People recovering from a stroke often cannot open or close the hand themselves. They need it moved gently through its full range many times a day, at home, with a carer close by. The product is a pneumatic hand rehabilitation glove for the left hand. It must close the hand round a light training ball and also pull a clenched hand open. The therapist must be able to move single digits.

The air comes from an existing pump unit, which switches five lines, limits the pressure and ends in a 1.2 m hose with a flat-faced socket. The glove must mate with that socket. A carer must be able to free the hand from the air at once, without tools. The palm and fingertips must stay free enough to hold the ball. The glove is used indoors, next to the skin. It is a cheap product, and cost matters at every step.

| Item | Target or limit |
|---|---|
| Yearly volume | 30,000 |
| Hand, size L | 215 to 240 mm round the knuckles; wrist 160 to 180 mm |
| Knuckle to fingertip | thumb 70, index and ring 95, middle 100, little 80 mm |
| Bend from straight to fist, summed | thumb 105°, index, middle and ring 180°, little 160° |
| Torque at each finger joint | 0.4 N m closing, 0.2 N m opening |
| Load on each fingertip | 0.1 kg |
| Shortest stroke, open or close | 1 s |
| Life | two 20-minute sessions a day for a year |
| Mass on the hand, with its air lead | 300 g at most |
| Height above the skin | 35 mm at most |
| Air supply | +150 to -85 kPa |
| Socket | five 6.2 mm bores at 8 mm pitch; key hole 22.5 mm off centre; two latch windows, behind ledges 4 mm thick and 61 mm apart |
| Squeeze to release | 20 N at most |

---

**What the hand asks for**

The air is given, so my question is what turns it into bending, both ways. Closing has 150 kPa to work with and opening only 85 kPa, so opening sets the size as much as closing does. At the shortest stroke a session is one cycle every 2 s. Forty minutes a day for a year is then 40 × 60 / 2 × 365, about 440,000 cycles. Whatever flexes must be thin and tough.

The training ball keeps the palm clear, so the actuators go on the back of the hand. There they must lengthen to close the hand and shorten to open it. Flat inflatable pouches would be cheaper, but suction only flattens them and does not pull. A rigid linkage pulls both ways, but its pins must line up with every joint of every wearer. A bellows does both jobs, and the wearer's own joints guide the motion.

**How large a bellows fits**

The back of the hand is the tight place. Where the three long actuators start, they lie about 24 mm apart centre to centre, so I make the folds 22 mm across. The roots are 13.2 mm. With a mean diameter of 17 mm the area is 227 mm², which gives 227 × 0.15 = 34 N of push and 227 × 0.085 = 19 N of pull.

The bellows' axis sits 14 mm from the middle of the cloth, and I take the finger to turn 9.5 mm below that, so the lever is 23.5 mm. That gives 0.80 N m closing and 0.45 N m opening before the bellows' own stiffness comes off. Folds of 18 mm would push with only about 26.5 N on a lever of about 21.5 mm, or 0.57 N m, and shallower folds are stiffer too. I keep 22 mm.

From the knuckle on, each finger gets four spans of folds and the thumb three. The long fingers have one more on the back of the hand. A fist is then 45° a span on the long fingers, 40° on the little finger and 35° on the thumb. Span lengths of 11.5 to 16.5 mm, with 8 mm between them, put the folds over the joints.

Closed folds end the opening stroke. On index and ring, seven crests of up to 1.9 mm take 13.4 mm of the 14.5 mm span, and an eighth would not fit. In a fist the outer side of the middle finger's span stretches to 16.5 + 0.785 × 34.5 = 44 mm. Its fourteen flanks, each at least 4.4 mm deep, hold 62 mm of wall, so it never pulls flat.

**One skin for each digit**

A string of short bellows would need a sealed joint at both ends of all 22 spans. I blow each digit's bellows in one piece with a closed tip, which leaves one seal a digit. The material is a soft polypropylene blend, because it flexes well and heat-seals to a polypropylene nipple. The least wall is 0.52 mm. In the plain lands the hoop stress is 0.15 × 6.54 / 0.52 = 1.9 MPa. The bellows is blown straight with its folds open at 5.2 mm pitch, so that it leaves a simple split tool, and is then set to its resting curl in hot air.

The cuff, 12.2 mm inside at most, stretches over a 12.6 mm spigot and is sealed all round. The worst pull I expect is about 38 N, from suction on a fist that stays shut. On 95 mm² of seal that is 0.4 MPa.

**Keeping it on the finger**

A curved bellows under pressure bows away from the finger. In a fist, at 45° a span, each land lifts with 2 × 34 × sin 22.5° = 26 N. So 17 nylon holders clip over the lands, and a cap takes the thrust at each end. Stitching through them would bring a needle close to the thin skin. Instead, low shoes are sewn to the flat cloth like buttons, and the holders and caps snap on afterwards.

A saddle on each shoe holds the land off the cloth under suction. At the ends the thrust acts 13 mm above the cloth and tries to tip the cap, so the end shoes have a toe for it to lean on. About 8 mm from lips to toe, the lift on the shoe is 34 × 13 / 8 = 55 N. That lips, thread and cloth hold this for a year is not shown yet; sewn samples must be pulled and cycled.

**Cloth**

One flat cloth cannot curl five ways. Each digit gets its own 2 mm neoprene tab, lapped on a common back panel, and the tab runs unbroken under the whole actuator so that no seam carries its thrust. Pockets of 1.5 mm cloth take the fingers and are cut for a straight one. A 3 mm loop-faced wrap closes at the wrist with a 65 mm hook patch, and a 24 mm strap crosses the palm. All of it is cut with steel-rule dies. Their tooling is cheap, which suits fifteen different outlines at this volume.

**Air lines and release**

Each line has a 6 × 4 mm polyurethane tube. Five run as a ribbon from the plug to a small box on the wrist, where couplers pass the air to five short finger tubes. The barbs have 4.8 mm crests and stretch the tubes by 20 per cent, which seals and holds them. Their 1.8 mm bore is the narrowest point. A middle-finger bellows in a fist holds about 40 cm³, and 40,000 mm³ in 1 s through 2.5 mm² is 16 m/s at closing pressure, which is modest. Under suction the air is thinner and flows faster, so opening is the stroke to time.

The plug is also the emergency stop, since pulling it vents all five lines. Pressure pushes it out with 5 × 30 mm² × 0.15 = 23 N, which two side latches hold. Their hooks catch 4.3 mm ahead of the plug's face, just past the 4 mm ledges. Each arm is 2.2 mm thick and frees its 1.1 mm hook at about 12 N on the pad. A key keeps the fingers in order.

Box, plug, clips, shoes, nipples and couplers are all injection moulded. At 30,000 gloves the small clips run to hundreds of thousands a year, and every one is shaped to snap or drop into place.

**Assembly and service**

Box and plug are screwed shut on the bench with their tubes in. All sewing except the box's tacks is done while the cloth lies flat and carries only shoes. Each bellows is sealed to its nipple, leak-tested, laid in its saddles and clipped down. The finger tubes then go on, and the box's tongue is tacked through wrap and panel. The tongue is 35 mm long and tacked only near its tip, so on a slim wrist the wrap's end can slide on under the box. To change a bellows, its tube is pulled off and each clip is spread off its shoe, since the raked lips do not let go under a plain pull.

**Check against the brief**

- Closing torque: missed on three fingers. With stiffness taken off I estimate 0.32 N m on the middle finger and 0.39 on index and ring; the thumb's 0.41 and the little finger's 0.45 are to be tested. Wider folds would add torque, but the hand has no room for them. Before release the polypropylene blend must therefore be a fifth softer, which leaves the middle finger 0.80 - 0.8 × 0.48 = 0.42 N m; it may cost life and stiffness against suction, so trial bellows must be measured for torque both ways.
- Opening torque: to be tested. I estimate 0.20 to 0.28 N m, with the little finger right at the limit. The softer blend should lift it to 0.45 - 0.8 × 0.25 = 0.25 N m.
- Fingertip load: to be tested. 0.1 kg at 106 mm asks 0.10 N m, well below those estimates.
- Bend: to be tested. The spans are laid out for 4 × 45°, 4 × 40° and 3 × 35°, but on the little finger six crests fill the whole 11.5 mm span when it is straight. That leaves no gap, so the span must grow or its crests become slimmer before release.
- Finger lengths: to be tried on hands. The cloth reaches 74, 99, 106, 99 and 85 mm from the knuckles, thumb to little finger, and the tip seam bites 3 mm of it, which leaves 71, 96, 103, 96 and 82 mm. The little finger has 6 mm of cloth beyond its tip cap. With no more than that, thumb, index and ring would be 2 mm short and the middle finger would have nothing to spare, so these four have 9 mm.
- Hand girth: to be tested on hands. Wrist: at 160 mm about 34 mm of hook tape still grips beside the box; to be tested.
- Stroke of 1 s: to be tested with the pump.
- Life: to be tested. The folds flex at every stroke, but the land pressed on its saddle, when suction works on a fist that stays shut, is likely to strain most.
- Mass: estimated at 230 g, to be weighed.
- Height: met, at 11 + 13 + 2 + 2 + 0.9 = 29 mm of the 35 allowed, where a tab laps the panel.
- Air supply: to be tested for leaks on every line, a little beyond both pressures.
- Socket: met. 6 mm noses at 8 mm pitch, with O-rings squeezed by 20 per cent, suit the 6.2 mm bores. The key sits 22.5 mm off centre, and the latch arms, 60.8 mm across, pass between the ledges 61 mm apart.
- Release: about 12 N by calculation, to be tested against the 20 N with the air on, since its push adds friction at the hooks.
- Single digits: met, with one air line each.
- Grip on the ball: to be tested, since the strap crosses the palm and 1.5 mm cloth covers the fingertips.
- Skin contact: not shown. Neoprene can irritate or sensitise skin, so the laminates need tests to ISO 10993.
- Volume: the processes suit it. Cost: not costed; parts, tools and sewing time have to be priced before release.

Two more points remain open. A guard against too much pressure is missed: the glove relies on the pump unit's limit. If that fails, the air can hurt a weak hand, so before release each line needs a small relief valve, unless the pump unit proves to have a second, independent limit. The valve must open a little above the pressure of the leak test and stay tight under suction, and room for five of them has still to be found. The blown wall also has to be measured along the folds, because torque and life depend on it and I count on 0.52 mm at the thinnest place. The model still has the stiffer blend, the little finger's full spans and no relief valves.

design.py (build123d, millimetres) builds the pieces and their assembly, and ends with product, the parts list, where each made piece names the folder of its shop programs. Its other words: bodies: what moves as one, the first standing still; joins: how the copies of a body hold; joints: a tree, each at 0 in the pose drawn; order: each copy with the way it comes from, and how far; show: about six seconds of the product at work; slings: cloth or cord fast to two bodies; in_place: wound, tied or threaded where it sits; limbs: a latch, tab or flap that bends as part of its piece; yearly: how many are made in a year; spec: the ratings, loads, sizes and flows of such a product; drives: what moves each axis; tools: tool points with their payload. Part 1 of 2:

FILE: design.py
"""Pneumatic hand rehabilitation glove, left hand, size L, lying unworn on its back."""

import functools
import math

from build123d import *


# ---- Actuators: along x, the palm toward +z, the origin on the bellows' axis
CREST_R = 11
CUFF_R = 6.6  # outside the inlet cuff and the roots
BELLOWS_WALL, CREST_WALL = 0.52, 0.62  # the least wall; the crests gather a little as the folds are set
PALM_FOLD_R, BACK_FOLD_R = 0.6, 0.7  # of crests and roots, in the middle of the wall
BLOWN_PITCH = 5.2  # of the folds as they are blown, before they are set
BORE_R = CUFF_R - BELLOWS_WALL
# Each kind of bellows, from one holder to the next: the cloth that it spans, its folds, and the bend at which it rests, well on the way from straight to a fist
BELLOWS = {"Slack": (16.5, 7, 28), "Tight": (14.5, 7, 32), "Short": (11.5, 6, 35), "Thumb": (13.5, 6, 22.5)}
HOLDER_R = 9.5
HOLDER_LENGTH = 8
FOOT = 13  # from the axis to the cloth
FOOT_BED = 0.15  # the foot beds into the cloth
FLUTES = 21
FLUTE_DEPTH = 0.3
ROOM_R = 8.2  # inside a holder
SNAP_PLAY = 0.1  # between a holder and its shoe or the bellows
SEAT_RIB, SEAT_RIB_PITCH = 0.8, 30  # ribs round a holder's crown bear on the bellows' land: their width, and the angle between them
HOLDER_RIBS, CAP_RIBS = 5, 7
LEAD_IN = 0.3
PIPE_COLLAR, PIPE_WALL = 1, 0.9  # of the inlet nipple
SEAT_D, SPIGOT_D, SPIGOT_LENGTH = 12.2, 12.6, 3.3  # the cuff's bore as blown, at its widest; its spigot is larger by twice what the two stray together
LAND_R = CUFF_R + (SPIGOT_D - SEAT_D) / 2  # outside the plain lands between the folds, and the cuff once it is stretched over its spigot
LAND_RAMP = 0.5  # from a root up to the land
SHOE_FLOOR, SHOE_H, SHOE_RAIL, SHOE_BAR = 1.2, 4, 2, 2
SHOE_HALF, FLOOR_Z, RAIL_Z = ROOM_R - SNAP_PLAY, FOOT - SHOE_FLOOR, FOOT - SHOE_H
TOE_END, TOE_W = 9, 10  # of an end shoe
SADDLE_W, SADDLE_H = 14.4, 5.5  # on a shoe's bar
LIP_END, LIP_H, CATCH, CATCH_RAKE = 2.8, 2, 0.75, 0.15  # a holder's lips: half length, height, how far they catch, and their hook
CATCH_ROOM = 0.25  # over a lip in its pocket, so that its hook gets past the rail's edge
EYES_ALONG, EYES_ACROSS = 4.8, 8  # a shoe has four eyes, like a button
BULKHEAD, BUTTON_D = 1.3, 8
HEAD_END = LIP_END - BULKHEAD - SNAP_PLAY
KEEL_Y, KEEL_START, KEEL_T = 4, 6.8, 0.9
TIP_WAIST_D, KNOB_D, KNOB_END = 11, 15, KEEL_START - 0.3  # of a bellows' closed tip
WAIST_ROOT_R, SHOULDER_R, KNOB_END_R = 0.2, 1, 2
CHAMBER_R = 90  # the sweep of the end wall inside a cap
CAP_LENGTH = 15
CAP_END = CAP_LENGTH - HOLDER_LENGTH / 2
TUBE_SLOT = 7  # in the inlet cap's end wall, for the tube as its barb swells it
CAP_END_R = 7.4
CAP_DOME_R, CAP_DOME_Z = 50, 7
MOULD_LINE = (0.6, 0.15)
DRAFT = 1

# ---- Air lines
TUBE_D, TUBE_BORE = 6, 4
TUBE_BEND_R = 20
BARB_D, BARB_CREST, BARB_LENGTH, BARB_BORE = 4.2, 4.8, 8, 1.8  # for 6 x 4 tube
COLLAR, WAIST = 1.2, 1.8
COUPLER_SHOULDER = WAIST / 2 + COLLAR
INLET_END = LIP_END + SNAP_PLAY + COLLAR
# A barb stretches its tube by 20 %, which seals and holds it. The ribs only guide the tubes, so that nothing prises the shells apart
GUIDE_AT, GUIDE_D = 3, 6.2  # from a barb's shoulder, where the tube is 6.14 across
PINCH_D = 5.8  # the plug's rear wall grips the hollow tubes lightly, between its rear screws
LINE_PITCH = 9.5
LINE_Z = 6.5
LINES = [k * LINE_PITCH for k in range(-2, 3)]

# ---- Wrist box
BOX_W, BOX_L, BOX_H = 66, 41, 15.4
BOX_CORNER = 2.5
WRAP_UNDER = 16
BOX_WALL = 1.6
LID_H = 3.5
HOLLOW_W, HOLLOW_DEPTH = 55, 4
BOX_BLEND, HOLLOW_BLEND = 1.4, 10
RIB = 1.2
SCREW_X = 26.5
SCREW_D, SCREW_LENGTH, SCREW_HEAD_D, SCREW_HEAD_H = 2.6, 8, 4.9, 2.16
SCREW_SEAT_Z = 10.6
RECESS_D = 6
PILOT_D = 2.1
PLAY = 0.3  # between the mouldings in the box
BOX_GUIDE_Y = BOX_L / 2 - COUPLER_SHOULDER - GUIDE_AT
# The box hangs by the tip of its tongue alone, beyond the track of the wrap's free end, which goes on under it on a slim wrist
TONGUE_W, TONGUE_TIP_W, TONGUE_L, TONGUE_T = 48, 28, 35, 2
EYE_D, TACK_SPAN = 1.4, 5  # the two eyes of a tack
BOX_TACKS = [(x, 69.5, WRAP_UNDER - TONGUE_T) for x in (-10.5, -3.5, 3.5, 10.5)]

# ---- Pump plug: the noses point along +y from its origin
# It suits the flat-faced socket on the end of the pump unit's own 1.2 m hose: five bores of 6.2 at a pitch of 8, a hole for the key,
# and for each hook a window behind a ledge 4 thick. The whole body stays outside, to be gripped
PLUG_W, PLUG_NECK_W, PLUG_L, PLUG_H, PLUG_CORNER = 61, 54, 32, 13, 2.5
PLUG_WALL = 1.4
PLUG_PITCH = 8
PORTS = [k * PLUG_PITCH for k in range(-2, 3)]
PLUG_SCREWS = [(side * x, y) for x, y in ((26, -27.5), (22.5, -9.5)) for side in (-1, 1)]  # the front pair keeps the wall shut on the noses
PLUG_STEP, PLUG_SEAT_Z, PLUG_BOSS_R = -22.5, 3.5, 3.8
PLUG_CORE_D = 2  # cores out the corner between a rear boss and a latch's post
GRIP_RIBS, GRIP_RIB = (-3.5, -6.5, -9.5), (38, 1.4, 0.6)
NOSE_D, NOSE_LENGTH = 6, 8
NOSE_SHOULDER = WAIST + COLLAR
SEAL_BORE, SEAL_CORD = 4.5, 1
GROOVE_D, GROOVE_W = 4.6, 1.4  # the socket squeezes the O-ring by 20 %
SEAL_AT = 5
LATCH_ROOT, LATCH_TIP, LATCH_T, LATCH_H = -20, 8, 2.2, 9  # it frees at about 12 N on its pad, and then rests on the body
LATCH_PADS = (-9, -6.5, -4)
HOOK, HOOK_AT = 1.1, 4.3
KEY_X, KEY_W, KEY_L, KEY_H = 22.5, 1.5, 6, 3
PLUG_AT = Pos(-19, 217, PLUG_H / 2) * Rot(0, 180, 0)
STANDING = (Align.CENTER, Align.CENTER, Align.MIN)

# The ribbon's middle tube: x, y, z, the ribbon's roll from flat, the distance between its tubes
RIBBON = [(0, -28, 15, 39, 5.9), (-12, -44, 35, 104, 6.4), (-24, -43, 41, 119, 6.2), (-50, -25, 48, 119, 5.8), (-69, 5, 35, 105, 5.9), (-76, 32, 28, 93, 5.9),
          (-73, 97, 23, 78, 5.9), (-67, 130, 17, 78, 5.9), (-43, 158, 9, 26, 6.3)]

# ---- Cloth: neoprene laminates. A bend is (x, y of the line where it begins, the way across it, angle, radius of the middle layer)
PANEL_T, WRAP_T, POCKET_T, STRAP_T = 2, 3, 1.5, 2
CLOTH_Z = FOOT + PANEL_T / 2
WRAP_AT = Pos(0, 0, WRAP_UNDER + WRAP_T / 2)
PANEL_AT = Pos(0, 0, WRAP_UNDER + WRAP_T + PANEL_T / 2)
PANEL_BENDS = [(0, 73, 106, 16.5, 59), (0, 129, 85, 70, 30)]
PANEL_HEEL = [(67, 103), (55, 75), (39, 66), (35, 49), (-37, 49), (-42, 78), (-55, 96)]  # under the wrap
THUMB_WEB = [(-29, 128), (-26.5, 136), (-26, 146)]
LITTLE_WEB = [(57.5, 140)]
LAP_END = 8  # the panel lies over each tab from its root up to here
SEAM_GAP = 0.3
ROOT_W, TAB_W = 17, 23  # of a tab at its root and on the back of the hand
FINGER_H = 17  # the room that a straight finger takes at a pocket's mouth

WRAP_BENDS = [(-40, 50, 189, 72, 4.6), (-56, 50, 199, 114, 4.6), (37, 50, -10, 118, 16), (76, 50, -9, 86, 16), (118, 50, 8, -19, 50), (143, 50, 2, -15, 50)]
WRAP_FREE_EDGE = [(52, 60), (72, 63), (100, 64), (127, 74), (151, 72), (166, 66), (178, 58), (186, 47), (188, 35), (185, 25), (177, 19), (165, 16), (149, 14), (133, 15),
                  (115, 16), (97, 17), (80, 17), (64, 19), (48, 20), (35, 18), (22, 17), (5, 19), (-10, 22), (-21, 26), (-34, 30), (-50, 29), (-63, 27), (-76, 25),
                  (-93, 22), (-107, 23), (-119, 33), (-124, 52), (-118, 75), (-101, 91), (-89, 103), (-81.5, 116)]
WRAP_SEAM_EDGE = [(-68, 103), (-57, 90), (-44, 81), (-25, 78), (0, 78), (25, 74)]
BINDING_W, BINDING_T = 6.5, 0.6
# The hook tape is long: on wrists of 160 to 200, 34 of it or more lies on the loop face beside the box, and the rest on the loop face under it
WRAP_HOOK = (65, 34, 1.5, 10)  # length, width, thickness, corner
WRAP_HOOK_AT = (144.5, 41)
LABEL = (11, 16, 0.5, 0.5)
LABEL_AT = Pos(0, 29.5, WRAP_UNDER + WRAP_T) * Rot(0, 0, -14)

STRAP_W = 24
STRAP_ROOT = (35, 32, 31)  # on the wrap: x, y, turn
STRAP_BENDS = [(3, 0, -41, 30, 10), (26, 0, -39, 33, 15), (46, 0, -11, 84, 8), (111, 0, -17, 79, 8), (133, 0, 34, -47, 8), (161, 0, -17, -12, 10)]
STRAP_MIDDLE = [(4, -2), (30, -6), (55, -1), (82, 0), (108, 0), (145, -5), (180, -5.5)]
STRAP_HOOK = (28, 19, 1.5, 4)
BOX_STITCH = (25, 13)
STRAP_HOOK_AT = (173, -7.5)
SLEEVE_L, SLEEVE_W, SLEEVE_H = 60, 30, 10
SLEEVE_AT = 82
THREAD_D = 0.6
TACK_W, TACK_TAILS = 1, 26.4  # four turns of thread side by side, and from the end of one tail to the other's
STITCH = 3
OVERCAST_R, OVERCAST_W, OVERCAST_BITE = 1.5, 2.2, 3

# Each digit: the holder behind its knuckle on the flat panel (x, y, heading), how it lies on the soft cloth (roll, pitch, lift),
# the size of its tab and pocket, and how far it is bent in a fist.
# Laid flat, the knuckle spans lie on a size L hand: the thumb's 36 behind the index finger's, the little finger's 15 behind the ring finger's
DIGITS = {
    "Thumb": dict(knuckle=(-48, 112.5, -12), lies=(-1.5, 12, 0.8), tab="Thumb", fist=105),
    "Index": dict(knuckle=(-10, 148, -6.5), lies=(-5, 2, 0.4), tab="Finger", fist=180),
    "Middle": dict(knuckle=(17, 145.5, 2.5), lies=(-9, -5.5, 0.9), tab="Middle", fist=180),
    "Ring": dict(knuckle=(44.5, 139, 12), lies=(2, 0.5, 0.2), tab="Finger", fist=180),
    "Little": dict(knuckle=(66, 126.5, 30.5), lies=(3, -6, 0.6), tab="Little", fist=160),
}
# Each size of tab and pocket: its kind of bellows, how many spans of folds lie behind the knuckle and how many from there on, its cloth beyond the tip cap (the seam bites 3 of it), where the tab leaves its neighbours
# and its half width there, where the pocket's mouth lies, its height there, its radius, and its cross slit (from the mouth, length, width).
# From the knuckle, spans lie at 49 and 74 on the middle finger (tip at 106), 45 and 68 on index and ring (99), 39 and 59 on the little finger (85)
# and 43 on the thumb (74): over the joints of a size L hand
POCKETS = {
    "Thumb": dict(bellows="Thumb", back=0, free=3, lip=9, web=(LAP_END, 15), mouth=31.5, height=17, radius=13, slit=None),
    "Finger": dict(bellows="Tight", back=1, free=4, lip=9, web=(19, 14.5), mouth=40.5, height=18, radius=12.5, slit=(27, 12, 1)),
    "Middle": dict(bellows="Slack", back=1, free=4, lip=9, web=(19, 15.5), mouth=39, height=17, radius=12.5, slit=(20, 14, 1.2)),
    "Little": dict(bellows="Short", back=0, free=4, lip=6, web=(14, 13), mouth=36, height=24, radius=12, slit=(23, 18, 6)),
}


# ---------------------------------------------------------------- Places
def curl(kind, share=1.0):
    """From one end of a span of folds of that kind, a share of the way to its other end."""
    flex, _, angle = BELLOWS[kind]
    radius = flex / math.radians(angle) + CLOTH_Z
    return Pos(0, 0, radius) * Rot(0, -angle * share, 0) * Pos(0, 0, -radius)


def folded(bends, x, y):
    """Where the point x, y of a flat cloth lies once it is bent, with the cloth's axes there."""
    place = Location()
    for bx, by, way, angle, radius in bends:
        line = Pos(bx, by) * Rot(0, 0, way)
        run = min((x - bx) * math.cos(math.radians(way)) + (y - by) * math.sin(math.radians(way)), abs(math.radians(angle)) * radius)
        if run > 0:
            r = math.copysign(radius, angle)
            place = place * line * Pos(0, 0, r) * Rot(0, -math.degrees(run / r), 0) * Pos(-run, 0, -r) * line.inverse()
    return place * Pos(x, y)


def point(place, x=0, y=0, z=0):
    return (place * Pos(x, y, z)).position


def way(place, x=0, y=0, z=0):
    return point(place, x, y, z) - place.position


def pitch(size):
    return HOLDER_LENGTH + BELLOWS[POCKETS[size]["bellows"]][0]


def stations(size):
    """The middles of a digit's inlet cap, holders and tip cap along its flat tab; 0 is the one behind the knuckle."""
    return [k * pitch(size) for k in range(-POCKETS[size]["back"], POCKETS[size]["free"] + 1)]


def tab_ends(size):
    return stations(size)[0] - CAP_END - 2, stations(size)[-1] + CAP_END + POCKETS[size]["lip"]


def tab_bends(size):
    flex, _, angle = BELLOWS[POCKETS[size]["bellows"]]
    spots = stations(size)
    starts = [(x - HOLDER_LENGTH / 2, 180) for x in spots[:0:-1] if x <= 0] + [(x + HOLDER_LENGTH / 2, 0) for x in spots[:-1] if x >= 0]
    return [(x, 0, turn, angle, flex / math.radians(angle)) for x, turn in starts]


@functools.cache
def tab_place(name):
    (x, y, heading), (roll, nod, lift) = DIGITS[name]["knuckle"], DIGITS[name]["lies"]
    return PANEL_AT * folded(PANEL_BENDS, x, y) * Rot(0, 0, 90 - heading) * Pos(0, 0, -PANEL_T - lift) * Rot(roll, 0, 0) * Rot(0, -nod, 0)


def on_tab(name, x, y=0, z=0):
    return tab_place(name) * folded(tab_bends(DIGITS[name]["tab"]), x, y) * Pos(0, 0, z)


@functools.cache
def chain(name):
    """A digit's blocks from inlet cap to tip cap. All lie in one plane."""
    return [on_tab(name, x, z=-CLOTH_Z) for x in stations(DIGITS[name]["tab"])]


@functools.cache
def pocket_place(size):
    """On its tab: the pocket's crown runs along x from its mouth down to the tab's tip, the room for the finger lies toward -z.
    The crown is as long as a straight finger needs, so on the curled tab its free end is pushed back over the knuckle."""
    pocket, bends, end = POCKETS[size], tab_bends(size), tab_ends(size)[1] - 1
    corner, tip = (point(folded(bends, x, 0), z=PANEL_T / 2) for x in (pocket["mouth"], end))
    along = (tip - corner).normalized().rotate(Axis.Y, math.degrees(math.asin(pocket["height"] / (tip - corner).length)))
    crown = math.hypot(end - pocket["mouth"], FINGER_H)
    return Location(Plane(tip - along * crown, along, along.cross(Vector(0, 1, 0))))


def tab_half_width(size, x):
    """The tab is cut to the pocket's outline; behind it, it meets its neighbours at the web, and narrows to its root."""
    radius, mouth, root = POCKETS[size]["radius"] + POCKET_T, POCKETS[size]["mouth"], tab_ends(size)[0]
    if x < mouth:
        rise = lambda a, b: (1 - math.cos(math.pi * min(max((x - a) / (b - a), 0), 1))) / 2
        at, web = POCKETS[size]["web"]
        return ROOT_W / 2 + (TAB_W - ROOT_W) / 2 * rise(root, root + CAP_END) + (web - TAB_W / 2) * rise(-at, at) + (radius - web) * rise(at, mouth)
    depth = max(POCKET_T - point(pocket_place(size).inverse() * folded(tab_bends(size), x, 0), z=PANEL_T / 2).Z, 0)
    return math.sqrt(depth * (2 * radius - depth)) if depth < radius else radius


def traced(curve, step=1.0):
    count = round(curve.length / step)
    return [(p.X, p.Y) for p in curve.positions([k / count for k in range(count + 1)])]


@functools.cache
def tab_edge(size, starts=None):
    """The tab's edge in the flat, from its root or from the first of starts on the thumb's side round the tip to the other."""
    root, tip = tab_ends(size)
    spots = lambda start: [start + (tip - 1.5 - start) * math.sin(k * math.pi / 72) for k in range(33)] + [tip - 1.5]
    out, back = ([Vector(x, side * tab_half_width(size, x)) for x in spots(start)] for side, start in zip((1, -1), starts or (root, root)))
    return Edge.make_spline([*out, Vector(tip, 0), *back[::-1]])


@functools.cache
def lap(name):
    """The two corners of the flat panel between which it ends on a digit's tab."""
    half, corners = tab_half_width(DIGITS[name]["tab"], LAP_END), []
    for side in (1, -1):
        corner = Vector(DIGITS[name]["knuckle"][:2])
        for _ in range(5):
            off = point((PANEL_AT * folded(PANEL_BENDS, corner.X, corner.Y)).inverse() * on_tab(name, LAP_END, side * half))
            corner += Vector(off.X, off.Y)
        corners.append(corner)
    return corners


def web_edge(name):
    """The panel's edge between the thumb or the little finger and its neighbour."""
    points = [lap("Thumb")[1], *THUMB_WEB, lap("Index")[0]] if name == "Thumb" else [lap("Ring")[1], *LITTLE_WEB, lap("Little")[0]]
    return Edge.make_spline([Vector(*p) for p in points])


def panel_edges():
    """Round the flat panel, from the little finger along the heel to the thumb and back along the fingers."""
    straight = lambda *points: Wire.make_polygon(points, close=False).edges()
    between = [(lap(left)[1] + lap(right)[0]) / 2 for left, right in (("Index", "Middle"), ("Middle", "Ring"))]
    return [*straight(*lap("Little"), *PANEL_HEEL, *lap("Thumb")), web_edge("Thumb"), *straight(lap("Index")[0], *between, lap("Ring")[1]), web_edge("Little")]


def wrap_edge():
    return Edge.make_spline([Vector(*p) for p in WRAP_FREE_EDGE])


def wrap_outline():
    seam = Edge.make_spline([Vector(*p) for p in (WRAP_FREE_EDGE[-1], *WRAP_SEAM_EDGE, WRAP_FREE_EDGE[0])])
    return traced(wrap_edge()) + traced(seam)[1:-1]


def strap_outline():
    """An even band with a round free end."""
    middle = Edge.make_spline([Vector(*p) for p in STRAP_MIDDLE])
    aside = lambda t, turn: middle.position_at(t) + middle.tangent_at(t).rotate(Axis.Z, turn) * (STRAP_W / 2)
    steps = [k / 120 for k in range(121)]
    rim = [aside(t, -90) for t in steps] + [aside(1, turn) for turn in range(-84, 90, 6)] + [aside(t, 90) for t in steps[::-1]]
    return [(p.X, p.Y) for p in rim]


def strap_place():
    x, y, turn = STRAP_ROOT
    return WRAP_AT * folded(WRAP_BENDS, x, y) * Pos(0, 0, -(WRAP_T + STRAP_T) / 2) * Rot(0, 0, turn)


# ---------------------------------------------------------------- Actuators
def arch_section(x, radius, foot):
    """A holder's fluted arch across x, standing on its foot."""
    run = 2 * foot + math.pi * radius

    def rim(share, inset):
        s = share * run - foot
        turn = min(max(s / radius, 0), math.pi)
        r = radius - inset
        return Vector(x, r * math.cos(turn), -r * math.sin(turn) + max(-s, s - math.pi * radius, 0))

    flutes = [Edge.make_three_point_arc(rim(k / FLUTES, FLUTE_DEPTH), rim((k + 0.5) / FLUTES, 0), rim((k + 1) / FLUTES, FLUTE_DEPTH)) for k in range(FLUTES)]
    return Face(Wire([*flutes, Edge.make_line(rim(1, FLUTE_DEPTH), rim(0, FLUTE_DEPTH))]))


def lean(run):
    return run * math.tan(math.radians(0.7 * DRAFT))


def arch_at(run):
    """The arch so far along from the holder's rear face, with its draft."""
    return arch_section(run - HOLDER_LENGTH / 2, HOLDER_R - lean(run), FOOT + FOOT_BED - lean(run))


def room_section(x, radius, splay=0):
    """The room inside a holder across x: round at the crown, open at the sole."""
    sole = FOOT + 1
    legs = Wire.make_polygon([(x, radius, 0), (x, radius + splay, sole), (x, -radius - splay, sole), (x, -radius, 0)], close=False)
    return Face(Wire([*legs.edges(), Edge.make_three_point_arc((x, -radius, 0), (x, 0, -radius), (x, radius, 0))]))


def cuff_room(start, end, ribs):
    """The room for a land or cuff from a holder's face inward, between ribs that keep it round and in line."""
    inset = lean(abs(end - start))

    def rib(x, more):
        half, crest = SEAT_RIB / 2 + more, -LAND_R - SNAP_PLAY - inset + more
        return Face(Wire.make_polygon([(x, -half, crest), (x, half, crest), (x, half, -HOLDER_R), (x, -half, -HOLDER_R)]))

    with BuildPart() as room:
        loft([room_section(start, ROOM_R + inset), room_section(end, ROOM_R)], ruled=True)
        for k in range(ribs):
            turn = (k - ribs // 2) * SEAT_RIB_PITCH
            loft([Rot(turn, 0, 0) * rib(start, 0), Rot(turn, 0, 0) * rib(end, inset)], ruled=True, mode=Mode.SUBTRACT)
    return room.part


def catch_section(play, sole):
    """Across a holder's lip, or with play across the pocket for it in a shoe. Its top is raked, so that a pull draws it in."""
    inner, outer, top = SHOE_HALF - CATCH - play, ROOM_R + 0.2, FOOT - LIP_H - (CATCH_ROOM if play else 0)
    nose = [(inner, sole)] if play else [(inner + LEAD_IN, sole), (inner, sole - LEAD_IN)]
    return [(inner, top - CATCH_RAKE), (outer, top), (outer, sole), *nose]


def catches(play=0, sole=FOOT):
    with BuildPart() as pair:
        with BuildSketch(Plane.YZ):
            Polygon(*catch_section(play, sole), align=None)
            mirror(about=Plane.YZ)
        extrude(amount=LIP_END + play, both=True)
    return pair.part


def barb_profile(x, sign):
    """Half section of a hose barb that stands on x."""
    rows = [(0, BARB_D), (BARB_LENGTH - 3.3, BARB_D), (BARB_LENGTH - 3, BARB_CREST), (BARB_LENGTH, TUBE_BORE - 0.6)]
    return [(x + sign * run, d / 2) for run, d in rows]


def half_section(points):
    return Face(Wire.make_polygon([(x, r, 0) for x, r in points]))


def make_holder():
    """Goes over a land of the bellows, between the folds, and snaps on its shoe.
    Its legs have no ribs, so a land that suction flattens on its saddle has room to widen and leaves the lips hooked."""
    end = HOLDER_LENGTH / 2
    with BuildPart() as holder:
        loft([arch_at(0), arch_at(HOLDER_LENGTH)], ruled=True)
        add([cuff_room(-end, 0, HOLDER_RIBS), cuff_room(end, 0, HOLDER_RIBS)], mode=Mode.SUBTRACT)
        add(catches())
    return holder.part


def cap_chamber():
    """The room in a cap beyond its bulkhead, open at the sole, with two keels that stand on the shoe's toe."""
    splay, wall = lean(FOOT + 1), HOLDER_R - ROOM_R + SNAP_PLAY
    with BuildPart() as chamber:
        loft([room_section(x, r - wall, splay) for x, r in ((0, HOLDER_R), (HOLDER_LENGTH / 2, HOLDER_R), (CAP_END, CAP_END_R))], ruled=True)
        with BuildSketch(Plane.XZ):
            Polygon((LIP_END - splay / 2, FOOT + 1), (CAP_END, FOOT + 1), (CAP_END, -HOLDER_R), (LIP_END + splay, -HOLDER_R), align=None)
            with Locations((TOE_END + 0.4 - CHAMBER_R, FOOT + 2)):
                Circle(CHAMBER_R, mode=Mode.INTERSECT)
        extrude(amount=HOLDER_R, both=True, mode=Mode.INTERSECT)
        with BuildSketch(Plane.XY.offset(FLOOR_Z)):
            with Locations((KEEL_START, -KEEL_Y), (KEEL_START, KEEL_Y)):
                Rectangle(CAP_END - KEEL_START, KEEL_T, align=(Align.MIN, Align.CENTER))
        extrude(amount=-2 * FOOT, taper=-DRAFT / 2, mode=Mode.SUBTRACT)
    return chamber.part


def slot_section(x, width):
    """A slot across x from the axis out through the sole."""
    return room_section(x, width / 2, lean(FOOT + 1))


def end_cap(waist, mould_line):
    """What the two ends share. The bulkhead's slot takes the waist of a bellows' tip or of an inlet nipple, and with it thrust and pull; it ends above the legs, which spring."""
    rear, shoulder = -HOLDER_LENGTH / 2, HOLDER_LENGTH / 2
    width, height = MOULD_LINE
    with BuildPart() as cap:
        loft([arch_at(0), arch_at(HOLDER_LENGTH), arch_section(CAP_END + height, CAP_END_R, FOOT - 0.05)], ruled=True)
        with Locations((CAP_END - CAP_DOME_R, 0, CAP_DOME_Z)):
            Sphere(CAP_DOME_R, mode=Mode.INTERSECT)
        if mould_line:
            with BuildSketch(Plane.XZ):
                Polygon((rear, -HOLDER_R - height), (shoulder, lean(HOLDER_LENGTH) - HOLDER_R - height), (CAP_END + height, -CAP_END_R - height), (CAP_END + height, FOOT - 1),
                        (rear, FOOT - 1), align=None)
                with Locations((CAP_END - CAP_DOME_R, CAP_DOME_Z)):
                    Circle(CAP_DOME_R + height, mode=Mode.INTERSECT)
            extrude(amount=width / 2, both=True)
        add([cuff_room(rear, LIP_END - BULKHEAD, CAP_RIBS), cap_chamber()], mode=Mode.SUBTRACT)
        with Locations((LIP_END - BULKHEAD, 0, BUTTON_D / 2 + 0.5)):
            Box(BULKHEAD + 2 * LEAD_IN, 2 * ROOM_R, FOOT, align=(Align.MIN, Align.CENTER, Align.MIN), mode=Mode.SUBTRACT)
        extrude(slot_section(0, waist + PLAY), LIP_END + 1, dir=(1, 0, 0), mode=Mode.SUBTRACT)
        add(catches())
    return cap.part


def make_tip_cap():
    """Holds the closed end of the bellows; the mould line runs over its crown and down its end."""
    return end_cap(TIP_WAIST_D, mould_line=True)


def make_inlet_cap():
    """Holds the inlet nipple, and is fitted turned round. Its hood ties the two keels together over the tube's slot, so that the thrust can't tip it."""
    with BuildPart() as cap:
        add(end_cap(BARB_D, mould_line=False))
        extrude(slot_section(HOLDER_LENGTH / 2, TUBE_SLOT), CAP_END, dir=(1, 0, 0), mode=Mode.SUBTRACT)
    return cap.part


def make_shoe(toe=False):
    """Sewn to the flat tab like a button. A holder's lips snap under its two rails, and the ends of their pockets take the thrust.
    A bar ties the rails, which a cap lifts when it works against a stiff finger.
    A saddle on the bar holds the bellows off the cloth when suction pulls it taut, and leads a push from the side into the shoe, so that it doesn't spread the holder."""
    top, rail = RAIL_Z, SHOE_HALF - SHOE_RAIL
    with BuildPart() as shoe:
        with BuildSketch(Plane.YZ):
            Polygon((0, FOOT), (0, FLOOR_Z), (rail, FLOOR_Z), (rail + 0.1, top), (SHOE_HALF - CATCH - SNAP_PLAY, top), (SHOE_HALF, top + 2 * CATCH), (SHOE_HALF, FOOT), align=None)
            mirror(about=Plane.YZ)
        extrude(amount=HOLDER_LENGTH / 2, both=True)
        with Locations((0, 0, top)):
            Box(SHOE_BAR, 2 * rail + SHOE_RAIL / 2, SHOE_H, align=STANDING)
        add(catches(SNAP_PLAY, FOOT + 1), mode=Mode.SUBTRACT)
        if toe:
            with BuildSketch(Plane.XY.offset(FLOOR_Z)):
                side = [(HOLDER_LENGTH / 2, SHOE_HALF - CATCH), (TOE_END, TOE_W / 2)]
                Polygon(*[(x, -y) for x, y in side], *side[::-1], align=None)
            extrude(amount=SHOE_FLOOR)
        with BuildSketch(Plane.XY.offset(top)):
            Rectangle(SHOE_BAR, SADDLE_W)
        extrude(amount=-SADDLE_H, taper=0.7 * DRAFT)
        chamfer(shoe.edges().filter_by(Axis.X).group_by(Axis.Z)[0], LEAD_IN)
        Cylinder(LAND_R + SNAP_PLAY, HOLDER_LENGTH, rotation=(0, 90, 0), mode=Mode.SUBTRACT)
        with Locations((0, 0, FOOT)):
            with GridLocations(EYES_ALONG, EYES_ACROSS, 2, 2):
                Cylinder(EYE_D / 2, 3 * SHOE_FLOOR, mode=Mode.SUBTRACT)
    return shoe.part


def make_end_shoe():
    """Its toe is the sole on which a cap leans."""
    return make_shoe(toe=True)


def make_inlet_nipple():
    """A spigot, a head, a waist and a button for the cap's bulkhead, and a barb. The cuff is stretched over the spigot up to the head, and heat-sealed all round by jaws."""
    r, root, floor, button = SPIGOT_D / 2, -PIPE_COLLAR / 2, HEAD_END - COLLAR, INLET_END - COLLAR
    tip = root - SPIGOT_LENGTH
    spigot = [(floor, r - PIPE_WALL), (tip, r - PIPE_WALL + lean(-tip)), (tip, SEAT_D / 2 - LEAD_IN), (tip + 3 * LEAD_IN, r), (root, r), (root, CUFF_R)]
    waist = [(HEAD_END - 0.15, CUFF_R), (HEAD_END, BARB_D / 2), (button, BARB_D / 2), (button + 0.05, BUTTON_D / 2), (INLET_END - 0.05, BUTTON_D / 2)]
    bore = [(INLET_END + BARB_LENGTH, BARB_BORE / 2 + 0.1), (INLET_END, BARB_BORE / 2), (floor, BARB_BORE / 2 + 0.1)]
    with BuildPart() as nipple:
        revolve(half_section([*spigot, *waist, *barb_profile(INLET_END, 1), *bore]), Axis.X)
        # a flat on the head keeps the gate's scar off the saddle and the cap's ribs
        with BuildSketch(Plane.YZ.offset(root)):
            Polygon((0, r), (r, r - 2 * lean(r)), (r, ROOM_R), (0, ROOM_R), align=None)
            mirror(about=Plane.YZ)
        extrude(amount=HEAD_END - root, mode=Mode.SUBTRACT)
    return nipple.part


def bellows_profile(kind, side, face):
    """The outside (face 1) or inside (-1) of a bellows on its palm side (1) or its back (-1), from one land to the next, in runs: straight flanks, round crests and roots."""
    count, half, fold = 2 * BELLOWS[kind][1], BELLOWS_WALL / 2, PALM_FOLD_R if side > 0 else BACK_FOLD_R
    crest = CREST_R - half - fold - (CREST_WALL - BELLOWS_WALL) * (face < 0)
    centres = [point(curl(kind, k / count), z=side * (crest if k % 2 else BORE_R + half + fold)) for k in range(count + 1)]
    radii = [face * half + (fold if k % 2 else -fold) for k in range(count + 1)]
    outward = []
    for k, (a, b) in enumerate(zip(centres, centres[1:])):
        slant = math.degrees(math.acos((radii[k] - radii[k + 1]) / (b - a).length))
        outward.append((b - a).normalized().rotate(Axis.Y, -side * slant))
    outward = [Vector(0, 0, side), *outward, way(curl(kind), z=side)]
    runs = []
    for n, (centre, radius, a, b) in enumerate(zip(centres, radii, outward, outward[1:])):
        sense = side if n % 2 else -side
        turn = sense * (math.degrees(math.atan2(sense * a.cross(b).Y, a.dot(b))) % 360)
        runs.append([centre + a.rotate(Axis.Y, turn * k / 4) * radius for k in range(5)])
        if len(runs) > 1:
            runs.insert(-1, [runs[-2][-1], runs[-1][0]])
    return runs


def bellows_skin(kind, face):
    """What the outside or the inside of a span of folds encloses: each run is lofted through circles from the palm side's outline across to the back's."""
    ring = lambda a, b: Wire([Edge.make_three_point_arc(p, (a + b + Vector(0, side * (a - b).length, 0)) / 2, q) for p, q, side in ((a, b, 1), (b, a, -1))])
    runs = [[ring(a, b) for a, b in zip(*pair)] for pair in zip(bellows_profile(kind, 1, face), bellows_profile(kind, -1, face))]
    faces = [band for run in runs for band in Shell.make_loft(run, ruled=len(run) == 2).faces()]
    return Solid(Shell([Face(runs[0][0]), *faces, Face(runs[-1][-1])])).fix()


def lands(size):
    """Where the inlet cap, the holders and the tip cap sit on a bellows."""
    half, places = Pos(HOLDER_LENGTH / 2, 0, 0), [Location()]
    for _ in stations(size)[1:]:
        places.append(places[-1] * half * curl(POCKETS[size]["bellows"]) * half)
    return places


def plain_lengths(face):
    """What the outside (face 1) or the inside (-1) of a bellows' cuff, of a land and of its closed tip encloses.
    The tip has a waist for the cap's bulkhead and a knob beyond it; the pinch-off seam crosses the knob's end, clear of the pull."""
    half, mouth = HOLDER_LENGTH / 2, PIPE_COLLAR / 2
    root, wall = (CUFF_R, 0) if face > 0 else (BORE_R, BELLOWS_WALL)
    near, far, waist, knob = HEAD_END - wall, LIP_END + SNAP_PLAY + wall, TIP_WAIST_D / 2 - wall, KNOB_D / 2 - wall
    rise = [(-half, 0), (-half, root), (LAND_RAMP - half, LAND_R - wall)]
    corners = {(near, LAND_R - wall): SHOULDER_R - wall, (near, waist): WAIST_ROOT_R + wall, (far, waist): WAIST_ROOT_R + wall, (far, knob): SHOULDER_R - wall,
               (KNOB_END - wall, knob): KNOB_END_R - wall}
    with BuildPart() as cuff:
        revolve(half_section([(mouth, 0), (mouth, root), (half, root), (half, 0)]), Axis.X)
    with BuildPart() as land:
        revolve(half_section([*rise, *[(-x, r) for x, r in rise[::-1]]]), Axis.X)
    with BuildPart() as tip:
        with BuildSketch() as section:
            Polygon(*rise, *corners, (KNOB_END - wall, 0), align=None)
            for corner, radius in corners.items():
                fillet(section.vertices().sort_by_distance(corner)[0], radius)
        revolve(axis=Axis.X)
    return cuff.part, land.part, tip.part


def bellows_row(size, span, cuff, land, tip):
    """From the cuff, a span of folds and a plain land in turn, up to the tip."""
    places = lands(size)
    with BuildPart() as row:
        add([places[0] * cuff, *[place * land for place in places[1:-1]], places[-1] * tip])
        add([place * Pos(HOLDER_LENGTH / 2, 0, 0) * span for place in places[:-1]])
    return row.part


def make_bellows(size):
    """A digit's whole actuator, blow-moulded in one piece, so that it leaves its tool unstretched."""
    # it is blown straight with its folds open, as wide as they are deep, and set to this pitch and curl in hot air; it is drawn as set, with a wall that is even but for the slightly thicker crests
    kind = POCKETS[size]["bellows"]
    hollow = []
    for outside, inside in zip(*([bellows_skin(kind, face), *plain_lengths(face)] for face in (1, -1))):
        with BuildPart() as length:
            add(outside)
            add(inside, mode=Mode.SUBTRACT)
        hollow.append(length.part)
    return bellows_row(size, *hollow)


def make_slack_bellows():
    return make_bellows("Middle")


def make_tight_bellows():
    return make_bellows("Finger")


def make_short_bellows():
    return make_bellows("Little")


def make_thumb_bellows():
    return make_bellows("Thumb")


# ---------------------------------------------------------------- Cloth
def cloth_sections(outline, bends, thickness):
    """Cross sections of a bent band, zone by zone: the flats and the bends between them."""
    lines = []
    for x, y, turn, angle, radius in bends:
        n = Vector(1, 0).rotate(Axis.Z, turn)
        for run in (0, abs(math.radians(angle)) * radius):
            lines.append((x + (run + y * n.Y) / n.X, -n.Y / n.X))
    lines.sort(key=lambda line: line[0] + line[1] * bends[0][1])
    reach = lambda slope: [x - slope * y for x, y in outline]
    first, last = min(reach(lines[0][1])) + 0.02, max(reach(lines[-1][1])) - 0.02
    lines = [(first, lines[0][1]), *[line for line in lines if min(reach(line[1])) + 0.5 < line[0] < max(reach(line[1])) - 0.5], (last, lines[-1][1])]

    def section(x0, slope):
        off = [d - x0 for d in reach(slope)]
        ys = [a[1] + (b[1] - a[1]) * p / (p - q) for a, b, p, q in zip(outline, outline[1:] + outline[:1], off, off[1:] + off[:1]) if (p < 0) != (q < 0)]
        near, far = (folded(bends, x0 + slope * y, y) for y in (min(ys), max(ys)))
        return [point(near, z=-thickness / 2), point(far, z=-thickness / 2), point(far, z=thickness / 2), point(near, z=thickness / 2)]

    def between(a, b):
        """Sections from line a up to b, close enough for both edges."""
        p, q = section(*a), section(*b)
        if max((u - v).length for u, v in zip(p, q)) < 2 or math.dist(a, b) < 0.01:
            return [p]
        middle = ((a[0] + b[0]) / 2, (a[1] + b[1]) / 2)
        return between(a, middle) + between(middle, b)

    return [between(a, b) + [section(*b)] for a, b in zip(lines, lines[1:])]


def skinned(zones):
    """A solid through zones of cross sections: a spline along each corner, ruled faces between them."""
    faces = [Face(Wire.make_polygon(section)) for section in (zones[0][0], zones[-1][-1])]
    for zone in zones:
        run = [0.0]
        for p, q in zip(zone, zone[1:]):
            run.append(run[-1] + max((u - v).length for u, v in zip(p, q)))
        rails = [Edge.make_spline(list(corner), parameters=run) for corner in zip(*zone)]
        faces += [Face.make_surface_from_curves(a, b) for a, b in zip(rails, rails[1:] + rails[:1])]
    return Solid(Shell(faces)).fix()


def make_cloth(outline, bends, thickness):
    with BuildPart() as cloth:
        add(skinned(cloth_sections(outline, bends, thickness)))
    return cloth.part


def make_wrist_wrap():
    return make_cloth(wrap_outline(), WRAP_BENDS, WRAP_T)


def make_palm_strap():
    return make_cloth(strap_outline(), STRAP_BENDS, STRAP_T)


def make_tab(size):
    """One unbroken strip under the whole actuator, so that no seam carries its thrust."""
    # a piece of its own, lapped on the panel, since one flat cloth can't curl five ways
    return make_cloth(traced(tab_edge(size), 0.5), tab_bends(size), PANEL_T)


def make_thumb_tab():
    return make_tab("Thumb")


def make_finger_tab():
    return make_tab("Finger")


def make_middle_tab():
    return make_tab("Middle")


def make_little_tab():
    return make_tab("Little")


def make_back_panel():
    under = lambda x, y: point(folded(PANEL_BENDS, x, y), z=-PANEL_T / 2)
    rolls, reach = [], 90
    for x, y, turn, angle, radius in PANEL_BENDS:
        line, run = Pos(x, y) * Rot(0, 0, turn), math.radians(angle) * radius
        rolls.append([[under(*tuple(point(line, run * k / 2, side * reach))[:2]) for k in range(3)] for side in (1, -1)])
    (left, right), (next_left, next_right) = rolls
    flats = [(left[0], right[0], under(100, 0), under(-100, 0)), (next_left[0], next_right[0], right[-1], left[-1])]
    sheet = [*[Face(Wire.make_polygon(corners)) for corners in flats], *[Face.extrude(Edge.make_three_point_arc(*a), b[0] - a[0]) for a, b in rolls]]
    view = Plane(folded(PANEL_BENDS, *PANEL_BENDS[1][:2]))
    seen = lambda x, y: Vector(*tuple(view.to_local_coords(under(x, y)))[:2])
    edges = [Edge.make_spline([seen(*p) for p in traced(edge, edge.length / 16)]) for edge in panel_edges()]
    die = extrude(view * Face(Wire(edges)), 100, both=True)
    cut = Shell([face for part in sheet for face in (part & die).faces()])
    with BuildPart() as panel:
        add(Solid.thicken(cut, PANEL_T if cut.faces().sort_by(Axis.Y)[0].normal_at().Z > 0 else -PANEL_T))
    return panel.part


def on_arch(size, share):
    """On the pocket's inner face, from -1 at the top of one flank over the crown to 1 at the other."""
    radius = POCKETS[size]["radius"]
    return Pos(0, 0, -radius) * Rot(-90 * share, 0, 0) * Pos(0, 0, radius)


def pocket_lining(size):
    """The pocket's inner face: an arch along its crown, cut off where it meets the tab."""
    arch = [Edge.make_three_point_arc(*(point(on_arch(size, share)) for share in (-1, 0, 1)))]
    arch += [Edge.make_line(point(on_arch(size, side)), point(on_arch(size, side), y=side * 20)) for side in (-1, 1)]
    to_pocket = pocket_place(size).inverse()
    mouth, tip = POCKETS[size]["mouth"], tab_ends(size)[1]
    floor = [point(to_pocket * folded(tab_bends(size), mouth + (tip + 4 - mouth) * k / 24, 30), z=PANEL_T / 2 - 0.2) for k in range(25)]
    past_crown = Vector(-floor[0].X / 2, 30, -floor[0].Z / 2)
    top = [Vector(floor[-1].X, 30, past_crown.Z), past_crown]
    room = Solid.extrude(Face(Wire([Edge.make_spline(floor), *Wire.make_polygon([floor[-1], *top, floor[0]], close=False).edges()])), (0, -60, 0))
    if POCKETS[size]["slit"]:
        at, length, width = POCKETS[size]["slit"]
        lens = [Edge.make_three_point_arc((at, -length / 2, -6), (at + side * width / 2, 0, -6), (at, length / 2, -6)) for side in (-1, 1)]
        room = room - Solid.extrude(Face(Wire(lens)), (0, 0, 12))
    return Shell([face for edge in arch for face in (Face.extrude(edge.moved(Pos(-20, 0, 0)), (120, 0, 0)) & room).faces()])

def make_pocket(size):
    lining = pocket_lining(size)
    with BuildPart() as pocket:
        add(Solid.thicken(lining, POCKET_T if lining.faces().sort_by(Axis.Z)[-1].normal_at().Z > 0 else -POCKET_T))
    return pocket.part


def make_thumb_pocket():
    return make_pocket("Thumb")


def make_finger_pocket():
    return make_pocket("Finger")


def make_middle_pocket():
    return make_pocket("Middle")


def make_little_pocket():
    return make_pocket("Little")


def make_strap_sleeve():
    """Rolled from a strip, sewn where its edges meet, and tacked to the strap's edge."""
    with BuildPart() as sleeve:
        with BuildSketch(Plane.YZ):
            SlotOverall(SLEEVE_W, SLEEVE_H)
            SlotOverall(SLEEVE_W - 2 * POCKET_T, SLEEVE_H - 2 * POCKET_T, mode=Mode.SUBTRACT)
            Rectangle(2 * SEAM_GAP, SLEEVE_H, align=(Align.CENTER, Align.MAX), mode=Mode.SUBTRACT)
        extrude(amount=SLEEVE_L / 2, both=True)
    return sleeve.part


def make_patch(length, width, thickness, corner):
    with BuildPart() as patch:
        with BuildSketch():
            RectangleRounded(length, width, corner)
        extrude(amount=thickness)
    return patch.part


def wrap_hook_outline():
    length, width, _, corner = WRAP_HOOK
    return traced((Pos(*WRAP_HOOK_AT) * RectangleRounded(length, width, corner)).wire(), 0.5)[:-1]


def wrap_hook_bends():
    """The tape follows the wrap's last two bends, on their outside."""
    rise, (first, second) = (WRAP_T + WRAP_HOOK[2]) / 2, WRAP_BENDS[-2:]
    return [(*first[:4], first[4] + rise), (second[0] + rise * math.radians(-first[3]), *second[1:4], second[4] + rise)]


def wrap_hook_place():
    x, y = WRAP_HOOK_AT
    return WRAP_AT * folded(WRAP_BENDS[:-2], x, y) * Pos(-x, -y, (WRAP_T + WRAP_HOOK[2]) / 2)


def make_wrap_hook():
    return make_cloth(wrap_hook_outline(), wrap_hook_bends(), WRAP_HOOK[2])


def make_strap_hook():
    return make_patch(*STRAP_HOOK)


def make_size_label():
    return make_patch(*LABEL)


def along_edge(edge, bends, step):
    """Places at even steps along an edge of a flat cloth, once it is bent: x along the edge, z out of the cloth."""
    count = round(edge.length / step)
    spots = [(edge.position_at(k / count), edge.tangent_at(k / count)) for k in range(count + 1)]
    return [folded(bends, p.X, p.Y) * Rot(0, 0, math.degrees(math.atan2(t.Y, t.X))) for p, t in spots]


def make_binding():
    """Tape folded over the wrap's free edge."""
    inner, outer = WRAP_T / 2, WRAP_T / 2 + BINDING_T
    half = [(-BINDING_W, inner), (-BINDING_W, outer), (-0.6, outer), (0.3, outer - 0.35), (0.9, inner - 0.4), (1.1, 0.4)]
    fold = [*half, *[(y, -z) for y, z in half[::-1]], (0, -inner), (0, inner)]
    places = along_edge(wrap_edge(), WRAP_BENDS, 2)
    sections = [[point(place, 0, y, z) for y, z in fold] for place in places]
    with BuildPart() as binding:
        add(skinned(in_runs(sections, 40)))
    return binding.part


def in_runs(sections, count):
    return [sections[k:k + count + 1] for k in range(0, len(sections) - 1, count)]


def make_whipping(edge, bends):
    """Overcast stitches: the thread winds round an edge of the cloth."""
    sections, a_turn = [], 6
    for k, place in enumerate(along_edge(edge, bends, STITCH / a_turn)[2:-2]):
        inward = OVERCAST_BITE - OVERCAST_R if 0 < k % a_turn < a_turn / 2 else 0.5
        loop = place * Pos(0, -inward, 0.3) * Rot(360 * k / a_turn, 0, 0) * Pos(0, 0, OVERCAST_R)
        sections.append([point(loop, side * OVERCAST_W / 2, 0, rise * THREAD_D / 4) for side, rise in ((-1, -1), (1, -1), (1, 1), (-1, 1))])
    with BuildPart() as seam:
        add(skinned(in_runs(sections, 4 * a_turn)))
    return seam.part


def make_overcast(name):
    """Closes a pocket on its tab, and runs on down into the notch between the long fingers, or to the panel's edge."""
    size = DIGITS[name]["tab"]
    web = POCKETS[size]["web"][0]
    return make_whipping(tab_edge(size, (LAP_END if name == "Index" else web, LAP_END if name == "Ring" else web)), tab_bends(size))


def make_web_seam(name):
    return make_whipping(web_edge(name), PANEL_BENDS)


def make_binding_seam():
    """Zigzag stitches through the wrap, along the binding's inner edge."""
    reach = WRAP_T / 2 + BINDING_T + THREAD_D / 3
    places = along_edge(wrap_edge(), WRAP_BENDS, 0.7 * STITCH)[1:-1]
    sections = [[point(place, 0, (-1) ** k * 0.8 + side * THREAD_D - BINDING_W + 0.4, rise * reach) for side, rise in ((-1, -1), (1, -1), (1, 1), (-1, 1))] for k, place in enumerate(places)]
    with BuildPart() as seam:
        add(skinned(in_runs(sections, 20)))
    return seam.part


def make_zigzag(reach, count):
    """Stitches across the lap of a tab, from just below its middle layer up to reach above it."""
    swing = 2
    run = [((-1) ** k * swing, (k - count / 2) * STITCH * 0.5) for k in range(count + 1)]
    with BuildPart() as seam:
        with BuildSketch(Plane.XY.offset(reach)):
            Polygon(*[(x, y - THREAD_D / 2) if k == 0 else (x - THREAD_D, y) for k, (x, y) in enumerate(run)], *[(x + THREAD_D, y) for x, y in run[::-1]], align=None)
        extrude(amount=-reach - PANEL_T / 4)
    return seam.part


def make_thumb_zigzag():
    return make_zigzag(1.65 * PANEL_T, 14)


def make_finger_zigzag():
    # it sinks into the panel's plush
    return make_zigzag(1.2 * PANEL_T, 12)


def make_box_stitch():
    length, width = BOX_STITCH
    with BuildPart() as seam:
        with BuildSketch():
            RectangleRounded(length, width, 1)
            RectangleRounded(length - 2 * THREAD_D, width - 2 * THREAD_D, 1 - THREAD_D, mode=Mode.SUBTRACT)
        extrude(amount=THREAD_D / 2, both=True)
    return seam.part


def thread_loop(x, span, height):
    """Turns of thread across x, round a span and a height that begins at z = 0."""
    with BuildSketch(Plane.YZ.offset(x - TACK_W / 2)) as loop:
        with Locations((0, height / 2)):
            RectangleRounded(span + 2 * THREAD_D, height + 2 * THREAD_D, THREAD_D)
            Rectangle(span, height, mode=Mode.SUBTRACT)
    return loop.sketch


def make_foot_tack():
    """Sews a shoe to its open tab on a button sewer: turns of thread through each pair of eyes, and a jump between them.
    Its two tails are laid out to the tab's edges, where the pocket's seam catches them."""
    height = SHOE_FLOOR + PANEL_T - THREAD_D
    with BuildPart() as tack:
        for side in (-1, 1):
            extrude(Pos(0, 0, FLOOR_Z) * thread_loop(side * EYES_ALONG / 2, EYES_ACROSS - THREAD_D, height), TACK_W)
        with Locations((0, 0, FLOOR_Z + height)):
            Box(EYES_ALONG, THREAD_D, THREAD_D, align=STANDING)
            Box(THREAD_D / 2, TACK_TAILS, THREAD_D, align=STANDING)
    return tack.part


def make_box_tack():
    """Ties the wrist box through wrap and panel like a button."""
    with BuildPart() as tack:
        extrude(thread_loop(0, TACK_SPAN - THREAD_D, TONGUE_T + WRAP_T + PANEL_T - THREAD_D), TACK_W)
    return tack.part


# ---------------------------------------------------------------- Wrist box, plug and air lines
def box_plan(z, inset):
    with BuildSketch(Plane((0, BOX_L / 2, z))) as plan:
        RectangleRounded(BOX_W - 2 * inset, BOX_L - 2 * inset, max(BOX_CORNER - inset, 0.6))
    return plan.sketch


def wrist_hollow(depth):
    """The room that the wrist takes out of the base, so much deeper."""
    radius = (HOLLOW_W ** 2 / 4 + HOLLOW_DEPTH ** 2) / (2 * HOLLOW_DEPTH)
    return Solid.make_cylinder(radius + depth, 2 * BOX_L, Plane((0, -BOX_L / 2, BOX_H - HOLLOW_DEPTH + radius), (0, 0, 1), (0, 1, 0)))


def notches(y, width):
    """Five notches across y that open toward the lid."""
    with BuildSketch(Plane.XZ.offset(-y)) as sketch:
        with Locations(*[(x, LINE_Z) for x in LINES]):
            Circle(width / 2)
            Trapezoid(width + 0.2, LINE_Z, 90 - math.degrees(math.atan(0.1 / LINE_Z)), align=(Align.CENTER, Align.MAX))
    return sketch.sketch


def make_box_base():
    """Lies on the back of the wrist and holds the five couplers."""
    under = WRAP_UNDER - TONGUE_T
    with BuildPart() as room:
        extrude(box_plan(LID_H, BOX_WALL), BOX_H - BOX_WALL - LID_H, taper=DRAFT)
        add(wrist_hollow(BOX_WALL), mode=Mode.SUBTRACT)
        # the ribs that hold the couplers and guide the ribbon, and the screw bosses, tied to the side walls
        with BuildSketch(Plane((0, BOX_L / 2, LINE_Z))):
            Rectangle(2 * SCREW_X - RECESS_D, RIB)
        extrude(amount=BOX_H, taper=-DRAFT / 2, mode=Mode.SUBTRACT)
        with BuildSketch(Plane((0, BOX_GUIDE_Y, LID_H + 0.5))):
            Rectangle(2 * SCREW_X - 3, RIB)
        extrude(amount=BOX_H, taper=-DRAFT / 2, mode=Mode.SUBTRACT)
        with BuildSketch(Plane((0, BOX_L / 2, SCREW_SEAT_Z - BOX_WALL))):
            with Locations((-SCREW_X - 3, 0), (SCREW_X + 3, 0)):
                SlotCenterToCenter(6, RECESS_D + 2.4)
        extrude(amount=BOX_H, taper=-DRAFT, mode=Mode.SUBTRACT)
    with BuildPart() as base:
        extrude(box_plan(LID_H, 0), BOX_H - LID_H, taper=DRAFT)
        add(wrist_hollow(0), mode=Mode.SUBTRACT)
        fillet(base.edges().group_by(Axis.Z)[-1].filter_by(Axis.Y).sort_by(Axis.X)[1:3], HOLLOW_BLEND)
        top = base.faces().filter_by(lambda face: face.normal_at().Z > 0.5)
        fillet(Shell(top).edges().filter_by(lambda edge: sum(edge in face.edges() for face in top) == 1), BOX_BLEND)
        # the tongue that is tacked to the finished cloth
        with BuildSketch(Plane.XY.offset(under)) as tongue:
            side = [(TONGUE_W / 2, BOX_L - BOX_WALL), (TONGUE_W / 2, BOX_L + 2), (TONGUE_TIP_W / 2, BOX_L + TONGUE_L)]
            Polygon(*side, *[(-x, y) for x, y in side[::-1]], align=None)
            fillet(tongue.vertices().group_by(Axis.Y)[-1], 3)
        extrude(amount=TONGUE_T)
        with BuildSketch(Plane.YZ):
            Polygon((BOX_L - 1, LID_H), (BOX_L + 0.1, LID_H), (BOX_L + 0.3, under), (BOX_L - BOX_WALL, under), (BOX_L - BOX_WALL - 0.1, BOX_H - HOLLOW_DEPTH - 1), align=None)
        extrude(amount=TONGUE_W / 2 + 1.5, both=True)
        add(room.part, mode=Mode.SUBTRACT)
        for y, width in ((0, TUBE_D), (BOX_GUIDE_Y, GUIDE_D), (BOX_L / 2, BARB_D + PLAY), (BOX_L, TUBE_D)):
            extrude(notches(y, width), 2.5, both=True, mode=Mode.SUBTRACT)
        with Locations((-SCREW_X, BOX_L / 2, SCREW_SEAT_Z), (SCREW_X, BOX_L / 2, SCREW_SEAT_Z)):
            Cone(RECESS_D / 2 - 0.1, RECESS_D / 2, BOX_H - SCREW_SEAT_Z, align=STANDING, mode=Mode.SUBTRACT)
            Cylinder(SCREW_D / 2 + 0.15, 3 * BOX_WALL, mode=Mode.SUBTRACT)
        with Locations(*BOX_TACKS):
            with GridLocations(0, TACK_SPAN, 1, 2):
                Cylinder(EYE_D / 2, 3 * TONGUE_T, mode=Mode.SUBTRACT)
    return base.part


def make_box_lid():
    top, lug = SCREW_SEAT_Z - BOX_WALL, 4
    with BuildPart() as lid:
        extrude(box_plan(LID_H, 0), -LID_H, taper=DRAFT)
        fillet(lid.faces().sort_by(Axis.Z)[0].edges(), 1.2)
        extrude(box_plan(LID_H, BOX_WALL), BOX_WALL - LID_H, taper=DRAFT, mode=Mode.SUBTRACT)
        # ribs that lie under the ribbon and the couplers, and lugs that find the base's walls
        with BuildSketch(Plane((0, BOX_GUIDE_Y, BOX_WALL))):
            Rectangle(2 * SCREW_X - 3, RIB)
        extrude(amount=LINE_Z - GUIDE_D / 2 - BOX_WALL, taper=DRAFT / 2)
        with BuildSketch(Plane((0, BOX_L / 2, BOX_WALL))):
            Rectangle(2 * SCREW_X, RIB)
        extrude(amount=LINE_Z - BARB_D / 2 - PLAY - BOX_WALL, taper=DRAFT / 2)
        with BuildSketch(Plane((0, BOX_L / 2, BOX_WALL))):
            with GridLocations(BOX_W - 2 * (BOX_WALL + PLAY) - lug, BOX_L - 16, 2, 2):
                Rectangle(lug, RIB)
            with GridLocations(3 * LINE_PITCH, BOX_L - 2 * (BOX_WALL + PLAY) - lug, 2, 2):
                Rectangle(RIB, lug)
        extrude(amount=LID_H, taper=DRAFT)
        with Locations((-SCREW_X, BOX_L / 2, BOX_WALL), (SCREW_X, BOX_L / 2, BOX_WALL)):
            Cone(SCREW_D + 0.2, SCREW_D + 0.05, top - BOX_WALL, align=STANDING)
            Cylinder(PILOT_D / 2, top, align=STANDING, mode=Mode.SUBTRACT)
        chamfer(lid.edges().filter_by(GeomType.CIRCLE).group_by(Axis.Z)[-1].sort_by(SortBy.RADIUS)[:2], 0.3)
    return lid.part


def make_coupler():
    """Joins a tube of the ribbon to a finger tube; its waist lies in the base's rib."""
    shoulder = WAIST / 2 + COLLAR
    half = [(WAIST / 2, BARB_D / 2), (WAIST / 2, TUBE_D / 2), (shoulder, TUBE_D / 2), *barb_profile(shoulder, 1), (shoulder + BARB_LENGTH, BARB_BORE / 2 + 0.1)]
    with BuildPart() as coupler:
        revolve(half_section([*half, (0, BARB_BORE / 2), *[(-x, r) for x, r in half[::-1]]]), Axis.X)
    return coupler.part


def plug_plan(inset, step):
    """The plug's body is wide up to the step, and narrow between the latches."""
    wide, narrow = PLUG_W / 2 - inset, PLUG_NECK_W / 2 - inset
    side = [(wide, inset - PLUG_L), (wide, step - inset), (narrow, step - inset), (narrow, -inset)]
    with BuildSketch() as plan:
        Polygon(*side, *[(-x, y) for x, y in side[::-1]], align=None)
        ends = plan.vertices().group_by(Axis.Y)
        fillet(ends[0] + ends[-1], PLUG_CORNER - inset)
    return plan.sketch


def plug_shell(step):
    """What the two halves share, above z = 0: a front wall that holds the noses, a rib that guides the tubes, and a rear wall that pinches them."""
    guide_y = -NOSE_SHOULDER - GUIDE_AT
    with BuildPart() as shell:
        extrude(plug_plan(0, step), PLUG_H / 2, taper=DRAFT)
        fillet(shell.faces().sort_by(Axis.Z)[-1].edges(), 1)
        extrude(plug_plan(PLUG_WALL, PLUG_STEP), PLUG_H / 2 - PLUG_WALL, taper=DRAFT, mode=Mode.SUBTRACT)
        with BuildSketch(Plane((0, guide_y, 0))):
            Rectangle(PLUG_NECK_W - 1.5 * PLUG_WALL, RIB)
        extrude(amount=(PLUG_H - PLUG_WALL) / 2, taper=-DRAFT / 2)
        for y, d in ((0, BARB_D + PLAY), (guide_y, GUIDE_D), (-PLUG_L, PINCH_D)):
            with Locations(*[(x, y, 0) for x in PORTS]):
                Cylinder(d / 2, 3 * PLUG_WALL, rotation=(90, 0, 0), mode=Mode.SUBTRACT)
    return shell.part


def boss_webs(z):
    """From z to the shell's floor, they fill the corner behind each screw boss, which would take a fin of steel."""
    (rear_x, _), (front_x, front_y), into = PLUG_SCREWS[1], PLUG_SCREWS[3], PLUG_WALL / 4
    with BuildPart() as webs:
        with BuildSketch(Plane.XY.offset(z)):
            for x, start, end in ((rear_x, -PLUG_L, PLUG_STEP), (front_x, front_y, -NOSE_SHOULDER - GUIDE_AT)):
                with Locations((x, start)):
                    Rectangle(PLUG_BOSS_R, end - start, align=(Align.MIN, Align.MIN))
            mirror(about=Plane.YZ)
            add(plug_plan(PLUG_WALL - into, PLUG_STEP), mode=Mode.INTERSECT)
        extrude(amount=PLUG_H / 2 - PLUG_WALL + into - z)
    return webs.part


def latch_plan():
    """A springy arm along each side of the plug, on a post: its hook holds against the air, and a pinch on its ribbed pad lets go."""
    outer, inner, post = PLUG_W / 2 - 0.1, PLUG_W / 2 - 0.1 - LATCH_T, (PLUG_NECK_W + PLAY) / 2
    pads = [(outer + rise, y + run) for y in LATCH_PADS for run, rise in ((-0.9, 0), (-0.4, 0.6), (0.4, 0.6), (0.9, 0))]
    with BuildSketch() as plan:
        Polygon((outer, PLUG_STEP + PLAY), *pads, (outer, HOOK_AT), (outer + HOOK, HOOK_AT), (outer + HOOK, HOOK_AT + 0.6), (outer - 0.4, LATCH_TIP), (inner, LATCH_TIP),
                (inner, LATCH_ROOT + 0.4), (inner - 0.5, LATCH_ROOT - 0.1), (post, LATCH_ROOT - 0.1), (post, PLUG_STEP + PLAY), align=None)
    return plan.sketch
